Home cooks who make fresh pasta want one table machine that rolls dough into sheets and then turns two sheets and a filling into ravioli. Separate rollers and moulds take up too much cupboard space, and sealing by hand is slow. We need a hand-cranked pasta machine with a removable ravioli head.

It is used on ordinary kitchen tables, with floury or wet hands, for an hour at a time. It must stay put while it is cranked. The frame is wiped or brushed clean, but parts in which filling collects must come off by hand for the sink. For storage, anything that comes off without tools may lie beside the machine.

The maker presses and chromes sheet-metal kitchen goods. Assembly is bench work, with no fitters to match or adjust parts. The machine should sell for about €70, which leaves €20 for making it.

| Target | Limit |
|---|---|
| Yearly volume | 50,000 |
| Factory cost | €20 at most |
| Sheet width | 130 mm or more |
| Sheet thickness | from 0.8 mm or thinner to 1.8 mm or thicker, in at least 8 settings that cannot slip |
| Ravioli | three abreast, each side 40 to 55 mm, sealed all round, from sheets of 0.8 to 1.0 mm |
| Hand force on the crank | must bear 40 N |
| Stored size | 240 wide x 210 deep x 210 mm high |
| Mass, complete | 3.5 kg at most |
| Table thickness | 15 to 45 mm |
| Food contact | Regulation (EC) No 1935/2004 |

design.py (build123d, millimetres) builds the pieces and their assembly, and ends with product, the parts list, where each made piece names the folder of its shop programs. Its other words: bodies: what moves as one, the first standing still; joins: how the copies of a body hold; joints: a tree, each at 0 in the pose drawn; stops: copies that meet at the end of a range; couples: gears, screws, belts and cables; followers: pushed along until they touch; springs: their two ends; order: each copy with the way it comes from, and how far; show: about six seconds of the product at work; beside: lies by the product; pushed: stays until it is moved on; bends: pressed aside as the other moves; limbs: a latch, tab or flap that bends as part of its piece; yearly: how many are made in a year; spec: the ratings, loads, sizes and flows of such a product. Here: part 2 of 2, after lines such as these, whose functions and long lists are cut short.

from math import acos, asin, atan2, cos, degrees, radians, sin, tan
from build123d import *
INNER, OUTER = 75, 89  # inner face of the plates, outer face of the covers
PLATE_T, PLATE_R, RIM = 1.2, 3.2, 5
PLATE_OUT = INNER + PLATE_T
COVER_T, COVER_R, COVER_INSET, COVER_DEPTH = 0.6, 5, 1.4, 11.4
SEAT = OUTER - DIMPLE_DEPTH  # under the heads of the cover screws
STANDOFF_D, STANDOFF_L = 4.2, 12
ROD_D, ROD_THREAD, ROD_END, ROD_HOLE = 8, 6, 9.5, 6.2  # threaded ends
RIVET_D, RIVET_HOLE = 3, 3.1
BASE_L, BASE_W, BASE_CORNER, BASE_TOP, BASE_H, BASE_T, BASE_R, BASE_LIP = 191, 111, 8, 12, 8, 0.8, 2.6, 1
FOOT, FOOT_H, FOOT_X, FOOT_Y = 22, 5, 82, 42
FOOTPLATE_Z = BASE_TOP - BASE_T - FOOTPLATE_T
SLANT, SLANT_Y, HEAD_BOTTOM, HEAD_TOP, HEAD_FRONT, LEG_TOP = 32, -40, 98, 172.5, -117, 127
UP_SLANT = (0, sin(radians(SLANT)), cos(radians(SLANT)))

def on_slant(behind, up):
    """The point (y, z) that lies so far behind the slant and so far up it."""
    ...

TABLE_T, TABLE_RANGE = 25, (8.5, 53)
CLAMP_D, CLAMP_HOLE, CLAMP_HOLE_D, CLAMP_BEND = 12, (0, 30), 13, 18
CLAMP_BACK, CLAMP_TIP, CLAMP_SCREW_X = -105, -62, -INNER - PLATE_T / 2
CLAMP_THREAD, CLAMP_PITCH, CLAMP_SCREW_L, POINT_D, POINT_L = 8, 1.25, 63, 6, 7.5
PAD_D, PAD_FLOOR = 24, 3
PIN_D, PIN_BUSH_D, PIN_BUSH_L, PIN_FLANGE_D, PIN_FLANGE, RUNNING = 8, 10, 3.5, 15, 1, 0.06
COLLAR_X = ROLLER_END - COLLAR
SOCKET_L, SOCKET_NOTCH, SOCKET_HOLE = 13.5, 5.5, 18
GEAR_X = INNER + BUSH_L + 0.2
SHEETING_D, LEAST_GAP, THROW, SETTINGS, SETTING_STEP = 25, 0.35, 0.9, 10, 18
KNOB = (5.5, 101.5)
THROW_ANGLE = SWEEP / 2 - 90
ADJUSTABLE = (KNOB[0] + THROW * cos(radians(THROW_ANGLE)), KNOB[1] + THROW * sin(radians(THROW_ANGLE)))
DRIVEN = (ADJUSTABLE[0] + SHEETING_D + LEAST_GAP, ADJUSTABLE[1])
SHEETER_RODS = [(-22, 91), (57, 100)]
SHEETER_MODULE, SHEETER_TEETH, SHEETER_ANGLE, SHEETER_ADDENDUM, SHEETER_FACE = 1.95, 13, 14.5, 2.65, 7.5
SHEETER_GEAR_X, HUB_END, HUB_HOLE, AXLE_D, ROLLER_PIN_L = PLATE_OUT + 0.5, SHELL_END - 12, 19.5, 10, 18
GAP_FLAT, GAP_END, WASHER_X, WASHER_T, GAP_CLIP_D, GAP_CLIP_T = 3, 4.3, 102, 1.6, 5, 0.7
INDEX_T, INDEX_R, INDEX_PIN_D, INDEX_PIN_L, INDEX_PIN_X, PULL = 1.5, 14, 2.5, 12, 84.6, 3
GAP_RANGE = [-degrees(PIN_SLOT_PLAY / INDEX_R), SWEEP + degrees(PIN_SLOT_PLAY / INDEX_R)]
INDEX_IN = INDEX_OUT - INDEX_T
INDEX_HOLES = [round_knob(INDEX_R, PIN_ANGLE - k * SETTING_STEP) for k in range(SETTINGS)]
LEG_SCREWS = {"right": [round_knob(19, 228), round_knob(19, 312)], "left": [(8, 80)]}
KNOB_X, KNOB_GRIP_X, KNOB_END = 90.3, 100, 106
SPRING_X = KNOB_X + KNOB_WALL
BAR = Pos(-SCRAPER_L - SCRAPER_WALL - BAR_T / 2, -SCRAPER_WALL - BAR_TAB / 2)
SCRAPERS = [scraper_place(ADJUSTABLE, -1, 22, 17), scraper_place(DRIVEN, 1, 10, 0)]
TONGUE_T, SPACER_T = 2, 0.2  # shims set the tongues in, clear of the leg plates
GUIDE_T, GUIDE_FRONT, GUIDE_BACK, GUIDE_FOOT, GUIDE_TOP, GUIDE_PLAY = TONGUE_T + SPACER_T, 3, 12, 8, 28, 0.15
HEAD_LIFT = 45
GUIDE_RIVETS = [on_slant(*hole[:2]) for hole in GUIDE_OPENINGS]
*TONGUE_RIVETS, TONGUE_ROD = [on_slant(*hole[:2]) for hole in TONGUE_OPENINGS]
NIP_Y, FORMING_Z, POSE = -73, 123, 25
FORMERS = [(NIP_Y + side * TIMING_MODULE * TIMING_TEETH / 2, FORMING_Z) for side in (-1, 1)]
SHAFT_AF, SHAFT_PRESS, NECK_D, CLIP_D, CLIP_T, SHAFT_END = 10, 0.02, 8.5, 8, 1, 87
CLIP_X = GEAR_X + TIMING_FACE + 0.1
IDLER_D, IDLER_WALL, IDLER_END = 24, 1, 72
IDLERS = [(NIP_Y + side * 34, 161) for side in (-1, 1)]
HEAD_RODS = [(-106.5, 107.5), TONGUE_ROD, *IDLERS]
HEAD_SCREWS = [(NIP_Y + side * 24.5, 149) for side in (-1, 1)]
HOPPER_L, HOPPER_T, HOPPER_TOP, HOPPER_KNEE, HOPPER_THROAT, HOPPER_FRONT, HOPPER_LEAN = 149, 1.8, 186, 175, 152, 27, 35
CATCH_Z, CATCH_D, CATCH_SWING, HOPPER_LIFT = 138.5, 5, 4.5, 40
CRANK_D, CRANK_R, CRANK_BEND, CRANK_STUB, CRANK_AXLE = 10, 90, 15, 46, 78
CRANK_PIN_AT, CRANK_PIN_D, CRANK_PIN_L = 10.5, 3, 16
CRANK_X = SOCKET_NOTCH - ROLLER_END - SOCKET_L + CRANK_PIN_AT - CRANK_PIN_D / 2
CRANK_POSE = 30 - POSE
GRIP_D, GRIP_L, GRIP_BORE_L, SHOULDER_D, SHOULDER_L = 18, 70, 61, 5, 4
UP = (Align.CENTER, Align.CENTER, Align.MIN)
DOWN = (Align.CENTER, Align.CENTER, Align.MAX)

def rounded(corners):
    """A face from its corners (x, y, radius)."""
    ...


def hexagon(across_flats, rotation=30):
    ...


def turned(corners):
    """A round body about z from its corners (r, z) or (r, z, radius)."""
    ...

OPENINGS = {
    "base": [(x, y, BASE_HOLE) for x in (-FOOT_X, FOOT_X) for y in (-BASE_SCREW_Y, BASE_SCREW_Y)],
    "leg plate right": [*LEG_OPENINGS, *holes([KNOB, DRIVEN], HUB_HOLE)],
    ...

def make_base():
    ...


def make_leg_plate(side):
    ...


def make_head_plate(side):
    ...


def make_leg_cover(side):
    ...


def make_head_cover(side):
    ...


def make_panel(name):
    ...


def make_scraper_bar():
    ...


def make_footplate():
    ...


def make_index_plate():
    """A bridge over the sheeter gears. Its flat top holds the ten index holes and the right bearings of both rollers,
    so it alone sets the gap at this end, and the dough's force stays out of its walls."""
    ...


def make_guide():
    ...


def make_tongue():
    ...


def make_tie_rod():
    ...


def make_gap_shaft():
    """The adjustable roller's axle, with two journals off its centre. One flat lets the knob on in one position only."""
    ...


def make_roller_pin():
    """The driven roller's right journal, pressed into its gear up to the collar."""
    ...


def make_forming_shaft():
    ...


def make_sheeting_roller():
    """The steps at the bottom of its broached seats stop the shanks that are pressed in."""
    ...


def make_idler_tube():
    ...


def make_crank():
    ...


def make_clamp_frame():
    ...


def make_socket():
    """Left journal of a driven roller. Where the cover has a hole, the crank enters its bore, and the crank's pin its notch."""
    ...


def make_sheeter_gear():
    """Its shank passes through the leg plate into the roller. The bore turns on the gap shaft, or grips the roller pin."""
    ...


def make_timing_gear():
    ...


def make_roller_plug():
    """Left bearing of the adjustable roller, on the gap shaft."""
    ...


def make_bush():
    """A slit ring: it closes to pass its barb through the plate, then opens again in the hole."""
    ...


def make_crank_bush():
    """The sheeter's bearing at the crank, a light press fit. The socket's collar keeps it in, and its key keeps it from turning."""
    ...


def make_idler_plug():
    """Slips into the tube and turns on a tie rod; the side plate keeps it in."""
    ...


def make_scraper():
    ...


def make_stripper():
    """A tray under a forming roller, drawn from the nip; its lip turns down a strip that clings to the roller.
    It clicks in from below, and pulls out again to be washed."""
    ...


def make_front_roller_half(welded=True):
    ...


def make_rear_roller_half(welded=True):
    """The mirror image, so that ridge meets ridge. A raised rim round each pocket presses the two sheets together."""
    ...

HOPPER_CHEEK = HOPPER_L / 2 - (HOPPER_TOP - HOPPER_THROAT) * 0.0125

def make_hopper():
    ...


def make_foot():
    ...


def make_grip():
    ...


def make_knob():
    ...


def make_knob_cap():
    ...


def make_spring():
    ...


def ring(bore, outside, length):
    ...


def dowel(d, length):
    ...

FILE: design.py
def flanged_bush():
    with BuildPart() as bush:
        Cylinder(PIN_FLANGE_D / 2, PIN_FLANGE, align=DOWN)
        Cylinder(PIN_BUSH_D / 2, PIN_BUSH_L - PIN_FLANGE, align=UP)
        Hole(PIN_D / 2)
        chamfer(bush.faces().sort_by(Axis.Z)[0].inner_wires()[0].edges(), 0.45)
    return bush.part

def wing_screw():
    """Drawn from its thrust point."""
    point, thread, end = POINT_D / 2, CLAMP_THREAD / 2, -CLAMP_SCREW_L
    with BuildPart() as screw:
        add(turned([(0, 0), (point - 0.8, 0), (point, -1), (point, -3), (point - 0.5, -3), (point - 0.5, -POINT_L), (thread, -POINT_L),
                    (thread, end), (7, end), (8, end - 14, 3), (0, end - 14)]))
        with BuildSketch(Plane.XZ):
            add(rounded([(-7, end - 1, 0), (-22, end - 8, 5), (-22, end - 20, 5), (0, end - 13, 10), (22, end - 20, 5), (22, end - 8, 5),
                         (7, end - 1, 0)]))
        extrude(amount=2.5, both=True)
    return screw.part


def thrust_pad():
    """Its face lies on z = 0; the bead in its bore snaps behind the screw's thrust point."""
    bore, floor = POINT_D / 2 + 0.1, -PAD_FLOOR
    with BuildPart() as pad:
        add(turned([(0, 0), (PAD_D / 2, 0), (PAD_D / 2 - 0.1, -1.8, 0.8), (bore + 2, -4.2, 1), (bore + 1.6, floor - 5.5),
                    (bore, floor - 5.5), (bore - 0.4, floor - 4.4), (bore - 0.4, floor - 3.9), (bore, floor - 3.1), (bore, floor),
                    (0, floor)]))
    return pad.part


def pan_screw(d, length, head_d, head_h):
    with BuildPart() as screw:
        add(turned([(0, -length), (d / 2, -length), (d / 2, 0), (head_d / 2, 0), (head_d / 2, head_h, head_h * 0.6), (0, head_h)]))
        with Locations((0, 0, head_h)):
            with PolarLocations(0, 2, 0, 180):
                Box(d, d / 4, head_h, mode=Mode.SUBTRACT)
    return screw.part


def shoulder_screw():
    with BuildPart() as screw:
        Cylinder(2, 8, align=DOWN)
        Cylinder(SHOULDER_D / 2, SHOULDER_L, align=UP)
        with Locations((0, 0, SHOULDER_L)):
            Cylinder(4.5, 4, align=UP)
        with BuildSketch(Plane.XY.offset(SHOULDER_L + 4)):
            add(hexagon(2.5))
        extrude(amount=-2.5, mode=Mode.SUBTRACT)
    return screw.part


def nut(d, across_flats, height):
    with BuildPart() as part:
        extrude(hexagon(across_flats), height)
        Hole(d / 2)
    return part.part


def rivet(grip):
    with BuildPart() as part:
        add(turned([(0, 1.8), (2.6, 1.8, 1.7), (2.6, 0), (RIVET_D / 2, 0), (RIVET_D / 2, -grip / 2), (0, -grip / 2)]))
        mirror(about=Plane.XY.offset(-grip / 2))
    return part.part


def e_clip(groove, outside, thickness):
    with BuildPart() as clip:
        add(ring(groove, outside, thickness))
        Box(outside, 0.85 * groove, thickness, align=(Align.MIN, Align.CENTER, Align.MIN), mode=Mode.SUBTRACT)
    return clip.part


def at(x, point=(0, 0), turn=0, flip=False):
    """A place whose z runs along the rollers to the right, or flipped, to the left."""
    return Pos(x, *point) * Plane.YZ.location * Rot(0, 0, turn) * Rot(180 * flip, 0, 0)


def both(x, points, turn=0):
    """The places on the right side, then those on the left, all looking outward."""
    return [at(side * x, point, turn, side < 0) for side in (1, -1) for point in points]


CRANK = at(CRANK_X, FORMERS[1], CRANK_POSE, True)
AXLE_END = CRANK * Pos(CRANK_R, 0, CRANK_STUB + CRANK_AXLE)
CLAMP_LEAN = degrees(asin((PAD_D - CLAMP_D) / 2 / (CLAMP_SCREW_X - CLAMP_BACK)))
CLAMP = Pos(-95, 80, CLAMP_D / 2) * Rot(CLAMP_LEAN, 0, 0) * Plane.YZ.location * Pos(-CLAMP_BACK, 0)
PAD = CLAMP * Pos(CLAMP_SCREW_X, 0, -TABLE_T)

if __name__ == "__main__":
    footplate, foot, tie_rod, guide, tongue = make_footplate(), make_foot(), make_tie_rod(), make_guide(), make_tongue()
    sheeting_roller, sheeter_gear, scraper, scraper_bar = make_sheeting_roller(), make_sheeter_gear(), make_scraper(), make_scraper_bar()
    front_half, rear_half, forming_shaft = make_front_roller_half(), make_rear_roller_half(), make_forming_shaft()
    timing_gear, socket, bush = make_timing_gear(), make_socket(), make_bush()
    idler_tube, idler_plug, stripper = make_idler_tube(), make_idler_plug(), make_stripper()
    formers = list(zip(FORMERS, (POSE, -POSE)))
    base_screws = [(x, y) for x, y, _ in OPENINGS["base"]]
    rod_nuts = [*[at(PLATE_OUT + INDEX_T, p) for p in SHEETER_RODS], *both(PLATE_OUT, SHEETER_RODS)[2:], *both(PLATE_OUT, HEAD_RODS)]
    cover_screws = both(SEAT, HEAD_SCREWS) + both(SEAT, LEG_SCREWS["left"])[1:]
    assembly = Compound(children=[
        Pos(0, 0, BASE_TOP) * Rot(180, 0, 0) * make_base(),  # Base-1
        *[at(x) * footplate for x in (FOOT_X, -FOOT_X)],  # Footplate
        *[Pos(x, y) * foot for x in (FOOT_X, -FOOT_X) for y in (-FOOT_Y, FOOT_Y)],  # Foot
        *[Pos(*p, FOOTPLATE_Z) * Rot(180, 0, 0) * pan_screw(4, 10, 8, 3.1) for p in base_screws],  # Base screw
        *[Pos(*p, BASE_TOP + PLATE_T) * nut(4, 7, 3.2) for p in base_screws],  # Base nut
        at(INNER) * make_leg_plate("right"),  # Leg plate right-1
        at(-INNER) * make_leg_plate("left"),  # Leg plate left-1
        at(OUTER) * make_leg_cover("right"),  # Leg cover right-1
        at(-OUTER) * make_leg_cover("left"),  # Leg cover left-1
        at(0) * make_panel("front guard"),  # Front guard-1
        at(0) * make_panel("rear guard"),  # Rear guard-1
        at(0) * make_panel("deflector"),  # Deflector-1
        *[at(0) * place * scraper for place in SCRAPERS],  # Scraper
        *[at(0) * place * BAR * Rot(0, 90, 0) * scraper_bar for place in SCRAPERS],  # Scraper bar
        *[at(0, p) * tie_rod for p in SHEETER_RODS + HEAD_RODS],  # Tie rod
        *[place * nut(ROD_THREAD, 10, 5.2) for place in rod_nuts],  # Rod nut
        *[at(x, on_slant(0, 0), -SLANT) * guide for x in (INNER - GUIDE_T, -INNER)],  # Guide
        *[at(x, on_slant(0, 0), -SLANT) * tongue for x in (INNER - GUIDE_T, SPACER_T - INNER)],  # Tongue

        *[place * ring(3.1, 6, SPACER_T) for place in both(INNER - SPACER_T, TONGUE_RIVETS)],  # Spacer washer
        *[place * rivet(PLATE_T + GUIDE_T) for place in both(PLATE_OUT, GUIDE_RIVETS) + both(PLATE_OUT, TONGUE_RIVETS)],  # Rivet
        *[place * bush for place in both(INNER, FORMERS)],  # Bush

        at(-INNER, DRIVEN, 180, True) * make_crank_bush(),  # Crank bush-1
        *[at(x, p, 0, x < 0) * flanged_bush() for x, p in ((INDEX_IN, KNOB), (INDEX_IN, DRIVEN), (-INNER, KNOB))],  # Journal bush
        *[at(0, p) * sheeting_roller for p in (ADJUSTABLE, DRIVEN)],  # Sheeting roller
        *[at(SHEETER_GEAR_X, p) * sheeter_gear for p in (ADJUSTABLE, DRIVEN)],  # Sheeter gear
        at(SHEETER_GEAR_X + SHEETER_FACE, DRIVEN) * make_roller_pin(),  # Roller pin-1
        *[at(-COLLAR_X, p, turn, True) * socket for p, turn in ((DRIVEN, 0), formers[0], (FORMERS[1], CRANK_POSE - 90))],  # Socket
        at(-COLLAR_X, ADJUSTABLE, 0, True) * make_roller_plug(),  # Roller plug-1
        at(0, KNOB, THROW_ANGLE) * make_gap_shaft(),  # Gap shaft-1
        at(WASHER_X, KNOB) * ring(8.4, 16, WASHER_T),  # Shaft washer-1
        at(WASHER_X + WASHER_T, KNOB, THROW_ANGLE) * e_clip(GAP_CLIP_D, 11, GAP_CLIP_T),  # Shaft clip-1
        at(0) * make_index_plate(),  # Index plate-1
        at(0, KNOB, THROW_ANGLE) * make_knob(),  # Knob-1
        at(INDEX_PIN_X, INDEX_HOLES[0]) * dowel(INDEX_PIN_D, INDEX_PIN_L),  # Index pin-1
        at(SPRING_X, KNOB) * make_spring(),  # Spring-1
        at(KNOB_END, KNOB) * make_knob_cap(),  # Knob cap-1
        *[at(SEAT, p) * pan_screw(3, 4, 5.6, 2.4) for p in LEG_SCREWS["right"]],  # Short screw
        *[place * pan_screw(3, 12, 5.6, 2.4) for place in cover_screws],  # Cover screw
        *[place * Pos(0, 0, -COVER_T - STANDOFF_L) * ring(3, STANDOFF_D, STANDOFF_L) for place in cover_screws],  # Standoff
        at(INNER) * make_head_plate("right"),  # Head plate right-1
        at(-INNER) * make_head_plate("left"),  # Head plate left-1
        at(OUTER) * make_head_cover("right"),  # Head cover right-1
        at(-OUTER) * make_head_cover("left"),  # Head cover left-1
        *[at(0, FORMERS[0], POSE + turn) * front_half for turn in (0, 180)],  # Front roller half
        *[at(0, FORMERS[1], turn - POSE) * rear_half for turn in (0, 180)],  # Rear roller half
        *[at(0, p, turn + 30) * forming_shaft for p, turn in formers],  # Forming shaft
        *[at(GEAR_X, p, turn) * timing_gear for p, turn in formers],  # Timing gear
        *[at(CLIP_X, p, -90) * e_clip(CLIP_D, 16, CLIP_T) for p in FORMERS],  # Gear clip
        *[at(0, p) * idler_tube for p in IDLERS],  # Guide roller
        *[place * idler_plug for place in both(IDLER_END, IDLERS)],  # Guide roller plug
        *[Pos(0, NIP_Y) * Rot(0, 0, turn) * stripper for turn in (0, 180)],  # Stripper
        Pos(0, NIP_Y) * make_hopper(),  # Hopper-1
        CRANK * make_crank(),  # Crank-1
        CRANK * Pos(0, CRANK_PIN_L / 2, CRANK_PIN_AT) * Rot(90, 0, 0) * ring(1.8, CRANK_PIN_D, CRANK_PIN_L),  # Crank pin-1
        AXLE_END * Pos(0, 0, 0.2 - GRIP_BORE_L) * make_grip(),  # Grip-1
        AXLE_END * shoulder_screw(),  # Grip screw-1
        CLAMP * make_clamp_frame(),  # Clamp frame-1
        PAD * Pos(0, 0, -PAD_FLOOR) * wing_screw(),  # Clamp screw-1
        PAD * thrust_pad(),  # Clamp pad-1
    ])


def copies(name, *numbers):
    return [f"{name}-{n}" for n in numbers]


def first(*names):
    return {"put": [name if "-" in name or "@" in name else f"{name}-1" for name in names]}


def put(way, *names, travel=30):
    return {**first(*names), "from": way, "travel": travel}


def group(name, start, *steps):
    return {"group": name, "steps": [first(start), *steps]}


def hinge(name, on, moves, point, **more):
    return {"name": name, "type": "hinge", "on": on, "moves": moves, "at": (0, *point), "axis": RIGHT, **more}


def slide(name, on, moves, point, axis, stroke, **more):
    return {"name": name, "type": "slide", "on": on, "moves": moves, "at": point, "axis": axis, "range": [0, stroke], **more}


def made(material, finish, *names, **more):
    return {name: {"folder": name.lower().replace(" ", "_"), "material": material, "finish": finish, **more} for name in names}


def radial(angle):
    return 0, cos(radians(angle)), sin(radians(angle))


RIGHT, LEFT, ABOVE, BELOW = (1, 0, 0), (-1, 0, 0), (0, 0, 1), (0, 0, -1)
STAINLESS = {"material": "stainless steel", "finish": "stainless steel"}
NICKEL_PLATED = {"material": "steel", "finish": "nickel"}
HEAD_PLATES = 2 * ["Head plate right-1"] + 2 * ["Head plate left-1"]

product = {
    "name": "Pasta machine with ravioli head",
    "yearly": 50000,
    "pieces": {
        **made("steel DC01", "chrome", "Base", "Leg plate right", "Leg plate left", "Leg cover right", "Leg cover left",
               "Front guard", "Rear guard", "Deflector", "Head plate right", "Head plate left", "Head cover right", "Head cover left"),
        **made("steel DC01", "nickel", "Index plate", "Guide", "Scraper bar"),
        **made("mild steel S235", "nickel", "Footplate"),
        **made("structural steel S355", "nickel", "Tongue"),
        **made("cold-heading steel C10C", "nickel", "Tie rod"),
        **made("free-cutting steel 11SMnPb30", "nickel", "Gap shaft", "Roller pin", "Forming shaft"),
        **made("mild steel S235", "chrome", "Crank", "Guide roller", "Clamp frame"),
        **made("aluminium 6063-T6", "aluminium", "Sheeting roller"),
        **made("sintered steel", "nickel", "Sheeter gear", "Timing gear"),
        **made("sintered stainless steel", "stainless steel", "Socket", "Roller plug"),
        **made("zinc", "chrome", "Knob"),
        **made("ABS", "chrome", "Knob cap"),
        **made("ABS", "white plastic", "Hopper", "Stripper"),
        **made("PS", "white plastic", "Front roller half", "Rear roller half", set=True),
        **made("acetal (POM)", "white plastic", "Bush", "Crank bush"),
        **made("acetal (POM)", "black plastic", "Guide roller plug"),
        **made("PP", "black plastic", "Grip"),
        **made("rubber NBR", "black rubber", "Foot"),
        **made("stainless steel 304", "stainless steel", "Spring"),
        **made("acetal (POM)", "white plastic", "Scraper", flexible=True),
        "Journal bush": {"bought": "flanged bush ISO 3547 8x10x3.5, steel-backed, PTFE-lined", "material": "steel", "finish": "steel"},
        "Clamp screw": {"bought": "plastic-winged screw M8x63 with thrust point DIN 6332", "material": "steel", "finish": "blackened steel",
                        "grams": 30, "threads": [{"male": True, "d": CLAMP_THREAD, "pitch": CLAMP_PITCH,
                                                  "from": [0, 0, -CLAMP_SCREW_L], "to": [0, 0, -POINT_L]}]},
        "Clamp pad": {"bought": "snap-on thrust pad 24 for DIN 6332 M8", "material": "acetal (POM)", "finish": "black plastic"},
        "Base screw": {"bought": "ISO7045 M4x10", **STAINLESS},
        "Grip screw": {"bought": "socket shoulder screw 5x4, M4, with a thread-locking patch", **STAINLESS,
                       "threads": [{"male": True, "d": 4, "pitch": 0.7, "from": [0, 0, 0], "to": [0, 0, -8]}]},
        "Cover screw": {"bought": "ISO7045 M3x12", "finish": "chrome"},
        "Short screw": {"bought": "ISO7045 M3x4", **NICKEL_PLATED},
        "Base nut": {"bought": "ISO4032 M4", **STAINLESS},
        "Rod nut": {"bought": "ISO4032 M6", **NICKEL_PLATED},
        "Shaft clip": {"bought": "DIN6799 5", **STAINLESS},
        "Standoff": {"bought": "STANDOFF M3x12", **STAINLESS},
        "Rivet": {"bought": "RIVET 3x3.4", **NICKEL_PLATED},
        "Spacer washer": {"bought": "shim ring DIN 988 3x6x0.2", **STAINLESS},
        "Gear clip": {"bought": "DIN6799 8", **STAINLESS},
        "Index pin": {"bought": "hardened dowel pin ISO 8734 2.5x12", "material": "steel", "finish": "steel"},
        "Shaft washer": {"bought": "ISO7089 M8", **STAINLESS},
        "Crank pin": {"bought": "spring pin ISO 8752 3x16", **STAINLESS},
    },
    "bodies": {
        "frame": ["Base-1"],
        "driven roller": ["Sheeting roller-2", "Sheeter gear-2", "Roller pin-1", "Socket-1"],
        "gap shaft": ["Gap shaft-1", "Shaft washer-1", "Shaft clip-1", "Spring-1"],
        "adjustable roller": ["Sheeting roller-1", "Sheeter gear-1", "Roller plug-1"],
        "knob": ["Knob-1", "Index pin-1", "Knob cap-1"],
        "head": ["Head plate right-1", "Head plate left-1", "Head cover right-1", "Head cover left-1",
                 *copies("Stripper", 1, 2), *copies("Tongue", 1, 2), *copies("Tie rod", 3, 4, 5, 6), *copies("Rod nut", *range(5, 13)),
                 *copies("Rivet", 5, 6, 7, 8), *copies("Bush", 1, 2, 3, 4), *copies("Cover screw", 1, 2, 3, 4),
                 *copies("Standoff", 1, 2, 3, 4), *copies("Spacer washer", 1, 2, 3, 4)],
        "front former": [*copies("Front roller half", 1, 2), "Forming shaft-1", "Timing gear-1", "Gear clip-1", "Socket-2"],
        "rear former": [*copies("Rear roller half", 1, 2), "Forming shaft-2", "Timing gear-2", "Gear clip-2", "Socket-3"],
        "front guide roller": ["Guide roller-1", *copies("Guide roller plug", 1, 3)],
        "rear guide roller": ["Guide roller-2", *copies("Guide roller plug", 2, 4)],
        "hopper": ["Hopper-1"],
        "crank": ["Crank-1", "Crank pin-1", "Grip screw-1"],
        "grip": ["Grip-1"],
        "clamp screw": ["Clamp screw-1", "Clamp pad-1"],
    },
    "joins": [
        *[[f"Foot-{n}", f"Footplate-{(n + 1) // 2}", "snap"] for n in range(1, 5)],
        # The standoffs are self-clinching; their clinch rings aren't drawn
        *[[f"Standoff-{n}", plate, "press"] for n, plate in enumerate([*HEAD_PLATES, "Leg plate left-1"], 1)],
        *[[f"Bush-{n}", plate, "snap"] for n, plate in enumerate(HEAD_PLATES, 1)],
        *[[f"Journal bush-{n}", plate, "press"] for n, plate in enumerate(["Index plate-1", "Index plate-1", "Leg plate left-1"], 1)],
        *[[end, f"Sheeting roller-{n}", "press"] for n, left in ((1, "Roller plug-1"), (2, "Socket-1"))
          for end in (left, f"Sheeter gear-{n}")],
        *[[end, f"Forming shaft-{n}", "press"] for n in (1, 2) for end in (f"Socket-{n + 1}", f"Timing gear-{n}")],
        *[[f"Stripper-{n}", plate, "snap"] for n in (1, 2) for plate in HEAD_PLATES[::2]],
        *[[f"Rivet-{n}", f"Tongue-{(n - 3) // 2}", "stake"] for n in range(5, 9)],  # their tails are upset over the tongues
        # Ultrasonic welds, which draw the halves down onto their shaft
        *[[*copies(f"{name} roller half", 1, 2), "weld"] for name in ("Front", "Rear")],
        ["Index pin-1", "Knob-1", "press"], ["Knob cap-1", "Knob-1", "snap"],
        ["Roller pin-1", "Sheeter gear-2", "press"], ["Crank bush-1", "Leg plate left-1", "press"], ["Clamp pad-1", "Clamp screw-1", "snap"],
        ["Crank pin-1", "Crank-1", "press"],  # a slit pin, 3.3 across when free, drawn as fitted
    ],
    "joints": [
        # For sheeting, the crank is moved to this roller's socket and swings beyond the table's edge.
        hinge("sheeter", "frame", "driven roller", DRIVEN),
        hinge("gap", "frame", "gap shaft", KNOB, axis=LEFT, range=GAP_RANGE, after={"knob pull": PULL},
              holds_by=["Index pin-1", "Index plate-1"]),
        slide("knob pull", "gap shaft", "knob", (KNOB_X, *KNOB), RIGHT, PULL),
        hinge("adjustable roller", "gap shaft", "adjustable roller", ADJUSTABLE),
        slide("head lift", "frame", "head", (0, *on_slant(GUIDE_FRONT, GUIDE_TOP)), UP_SLANT, HEAD_LIFT, comes_out=True),
        slide("hopper lift", "head", "hopper", (0, NIP_Y, HEAD_TOP), ABOVE, HOPPER_LIFT, comes_out=True, holds_by="hand",
              after={"right catch": CATCH_SWING, "left catch": CATCH_SWING}),
        hinge("crank", "head", "rear former", FORMERS[1], holds_by="hand"),
        hinge("front former", "head", "front former", FORMERS[0]),
        hinge("front guide roller", "head", "front guide roller", IDLERS[0]),
        hinge("rear guide roller", "head", "rear guide roller", IDLERS[1]),
        slide("crank pull", "rear former", "crank", (CRANK_X, *FORMERS[1]), LEFT, CRANK_PIN_AT + SOCKET_NOTCH, comes_out=True),
        {"name": "grip", "type": "hinge", "on": "crank", "moves": "grip", "at": tuple(AXLE_END.position), "axis": RIGHT},
        {"name": "clamp screw", "type": "screw", "on": "frame", "moves": "clamp screw", "at": tuple(PAD.position), "axis": RIGHT,
         "pitch": CLAMP_PITCH, "range": [(TABLE_T - table) * 360 / CLAMP_PITCH for table in TABLE_RANGE[::-1]]},
    ],
    "limbs": [{"name": f"{name} catch", "of": "Hopper-1", "at": (side * (HOPPER_CHEEK - HOPPER_T / 2), NIP_Y, HOPPER_THROAT),
               "box": [(side * INNER - 4, -9, CATCH_Z - 5), (side * INNER + 4, 9, HOPPER_THROAT - 0.3)], "axis": (0, side, 0),
               "range": [0, CATCH_SWING]} for name, side in (("right", 1), ("left", -1))],
    "stops": [
        {"joint": "knob pull", "at": 0, "between": ["Knob-1", "Journal bush-1"]},
        {"joint": "knob pull", "at": PULL, "between": ["Knob-1", "Shaft washer-1"]},
        *[{"joint": "gap", "at": angle, "between": ["Index pin-1", "Leg cover right-1"]} for angle in GAP_RANGE],
        {"joint": "head lift", "at": 0, "between": ["Tongue-1", "Guide-1"]},
        {"joint": "hopper lift", "at": 0, "between": ["Hopper-1", "Head plate right-1"]},
        {"joint": "crank pull", "at": 0, "between": ["Crank pin-1", "Socket-3"]},
    ],
    "couples": [{"follows": "front former", "drive": "crank", "ratio": -1, "between": copies("Timing gear", 1, 2)}],
    "followers": [{"joint": "adjustable roller", "between": copies("Sheeter gear", 1, 2), "pushed": True}],
    "bends": [[f"Scraper-{n}", f"Sheeting roller-{n}"] for n in (1, 2)],
    "springs": [{"copy": "Spring-1", "from": ["knob", (SPRING_X, *KNOB)], "to": ["gap shaft", (WASHER_X, *KNOB)]}],
    "order": [
        first("Leg plate left"),
        put(RIGHT, "Guide-2", "Crank bush", "Journal bush-3", "Standoff-5"), put(LEFT, *copies("Rivet", 3, 4)),
        put(RIGHT, *copies("Tie rod", 1, 2)), put(LEFT, *copies("Rod nut", 3, 4)), put(RIGHT, "Gap shaft"),
        group("driven", "Sheeting roller-2", put(LEFT, "Socket-1")), group("adjustable", "Sheeting roller-1", put(LEFT, "Roller plug")),
        *[group(f"scraper {n}", f"Scraper bar-{n}", put(tuple((at(0) * place).y_axis.direction), f"Scraper-{n}"))
          for n, place in enumerate(SCRAPERS, 1)],
        put(RIGHT, "@driven"), put(RIGHT, "@adjustable", travel=190), put(RIGHT, "@scraper 1"), put(RIGHT, "@scraper 2"),
        put(RIGHT, "Front guard", "Rear guard", "Deflector"),
        group("right leg", "Leg plate right", put(LEFT, "Guide-1"), put(RIGHT, *copies("Rivet", 1, 2))),
        group("drive gear", "Sheeter gear-2", put(RIGHT, "Roller pin")),
        group("bridge", "Index plate", put(LEFT, *copies("Journal bush", 1, 2))),
        put(RIGHT, "@right leg", travel=40), put(RIGHT, "@drive gear"), put(RIGHT, "Sheeter gear-1", travel=50),
        put(RIGHT, "@bridge", travel=40), put(RIGHT, *copies("Rod nut", 1, 2)), put(BELOW, "Base"),
        *[group(f"footplate {n}", f"Footplate-{n}", put(BELOW, *copies("Foot", 2 * n - 1, 2 * n))) for n in (1, 2)],
        put(BELOW, "@footplate 1"), put(BELOW, "@footplate 2"), put(BELOW, *copies("Base screw", 1, 2, 3, 4)),
        *[{"put": copies("Base nut", n, n + 1), "path": [(0, 0, 6), (x, 0, 0)]} for n, x in ((1, -30), (3, 30))],
        put(RIGHT, "Leg cover right", travel=40), put(RIGHT, *copies("Short screw", 1, 2)),
        put(LEFT, "Leg cover left"), put(LEFT, "Cover screw-5"),
        group("knob", "Knob", put(LEFT, "Index pin")),
        put(RIGHT, "@knob"), put(RIGHT, "Spring"), put(RIGHT, "Shaft washer-1"),
        {"put": ["Shaft clip-1"], "path": [tuple(-9 * Vector(radial(THROW_ANGLE))), (20, 0, 0)]}, put(RIGHT, "Knob cap"),
        group("head", "Head plate left",
              put(RIGHT, *copies("Bush", 3, 4), *copies("Standoff", 3, 4), *copies("Spacer washer", 3, 4)),
              put(RIGHT, "Tongue-2"), put(LEFT, *copies("Rivet", 7, 8)),
              put(RIGHT, *copies("Tie rod", 3, 4, 5, 6)), put(LEFT, *copies("Rod nut", 9, 10, 11, 12)),
              *[group(f"former {n}", f"Forming shaft-{n}", put(LEFT, f"Socket-{n + 1}"),
                      put(radial(turn), f"{name} roller half-1"), put(radial(turn + 180), f"{name} roller half-2"))
                for n, name, turn in ((1, "Front", POSE), (2, "Rear", -POSE))],
              *[group(f"idler {n}", f"Guide roller-{n}", put(RIGHT, f"Guide roller plug-{n}"), put(LEFT, f"Guide roller plug-{n + 2}"))
                for n in (1, 2)],
              *[put(RIGHT, roller, travel=180) for roller in ("@former 1", "@former 2", "@idler 1", "@idler 2")],
              group("right side", "Head plate right",
                    put(LEFT, *copies("Bush", 1, 2), *copies("Standoff", 1, 2), *copies("Spacer washer", 1, 2)),
                    put(LEFT, "Tongue-1"), put(RIGHT, *copies("Rivet", 5, 6))),
              put(RIGHT, "@right side"), put(RIGHT, *copies("Rod nut", 5, 6, 7, 8)),
              put(RIGHT, "Timing gear-1"), put(RIGHT, "Timing gear-2"), put(ABOVE, *copies("Gear clip", 1, 2), travel=12),
              put(RIGHT, "Head cover right"), put(RIGHT, *copies("Cover screw", 1, 2)),
              put(LEFT, "Head cover left"), put(LEFT, *copies("Cover screw", 3, 4)), put(BELOW, *copies("Stripper", 1, 2))),
        put(UP_SLANT, "@head", travel=HEAD_LIFT), put(ABOVE, "Hopper", travel=HOPPER_LIFT),
        group("crank", "Crank", put(radial(CRANK_POSE + 90), "Crank pin"), put(LEFT, "Grip", travel=70), put(LEFT, "Grip screw")),
        put(LEFT, "@crank"),
        group("clamp", "Clamp frame", put(LEFT, "Clamp screw", travel=60), put(RIGHT, "Clamp pad", travel=10)), put(ABOVE, "@clamp"),
    ],
    "beside": ["Clamp frame-1", "Clamp screw-1", "Clamp pad-1"],
    "spec": {
        "size": [None, None, HOPPER_TOP],
        "work": [{"drive": "crank", "by": "hand", "out": "front former", "travel": 360, "newtons": 1500}],
        "loads": [{"joint": "crank", "newtons": 40}, {"joint": "sheeter", "newton_metres": 3.6}, {"joint": "gap", "newton_metres": 3},
                  {"on": "Leg plate left-1", "newtons": 500, "way": BELOW, "at": (-INNER, *CLAMP_HOLE)}],
    },
    "show": [
        {"move": {"knob pull": PULL}, "seconds": 0.4},
        {"move": {"gap": 5 * SETTING_STEP}, "seconds": 0.9},
        {"move": {"knob pull": 0}, "seconds": 0.4},
        {"move": {"crank": 720, "front guide roller": -880, "rear guide roller": 880}, "seconds": 4.5, "steady": True},
    ],
}
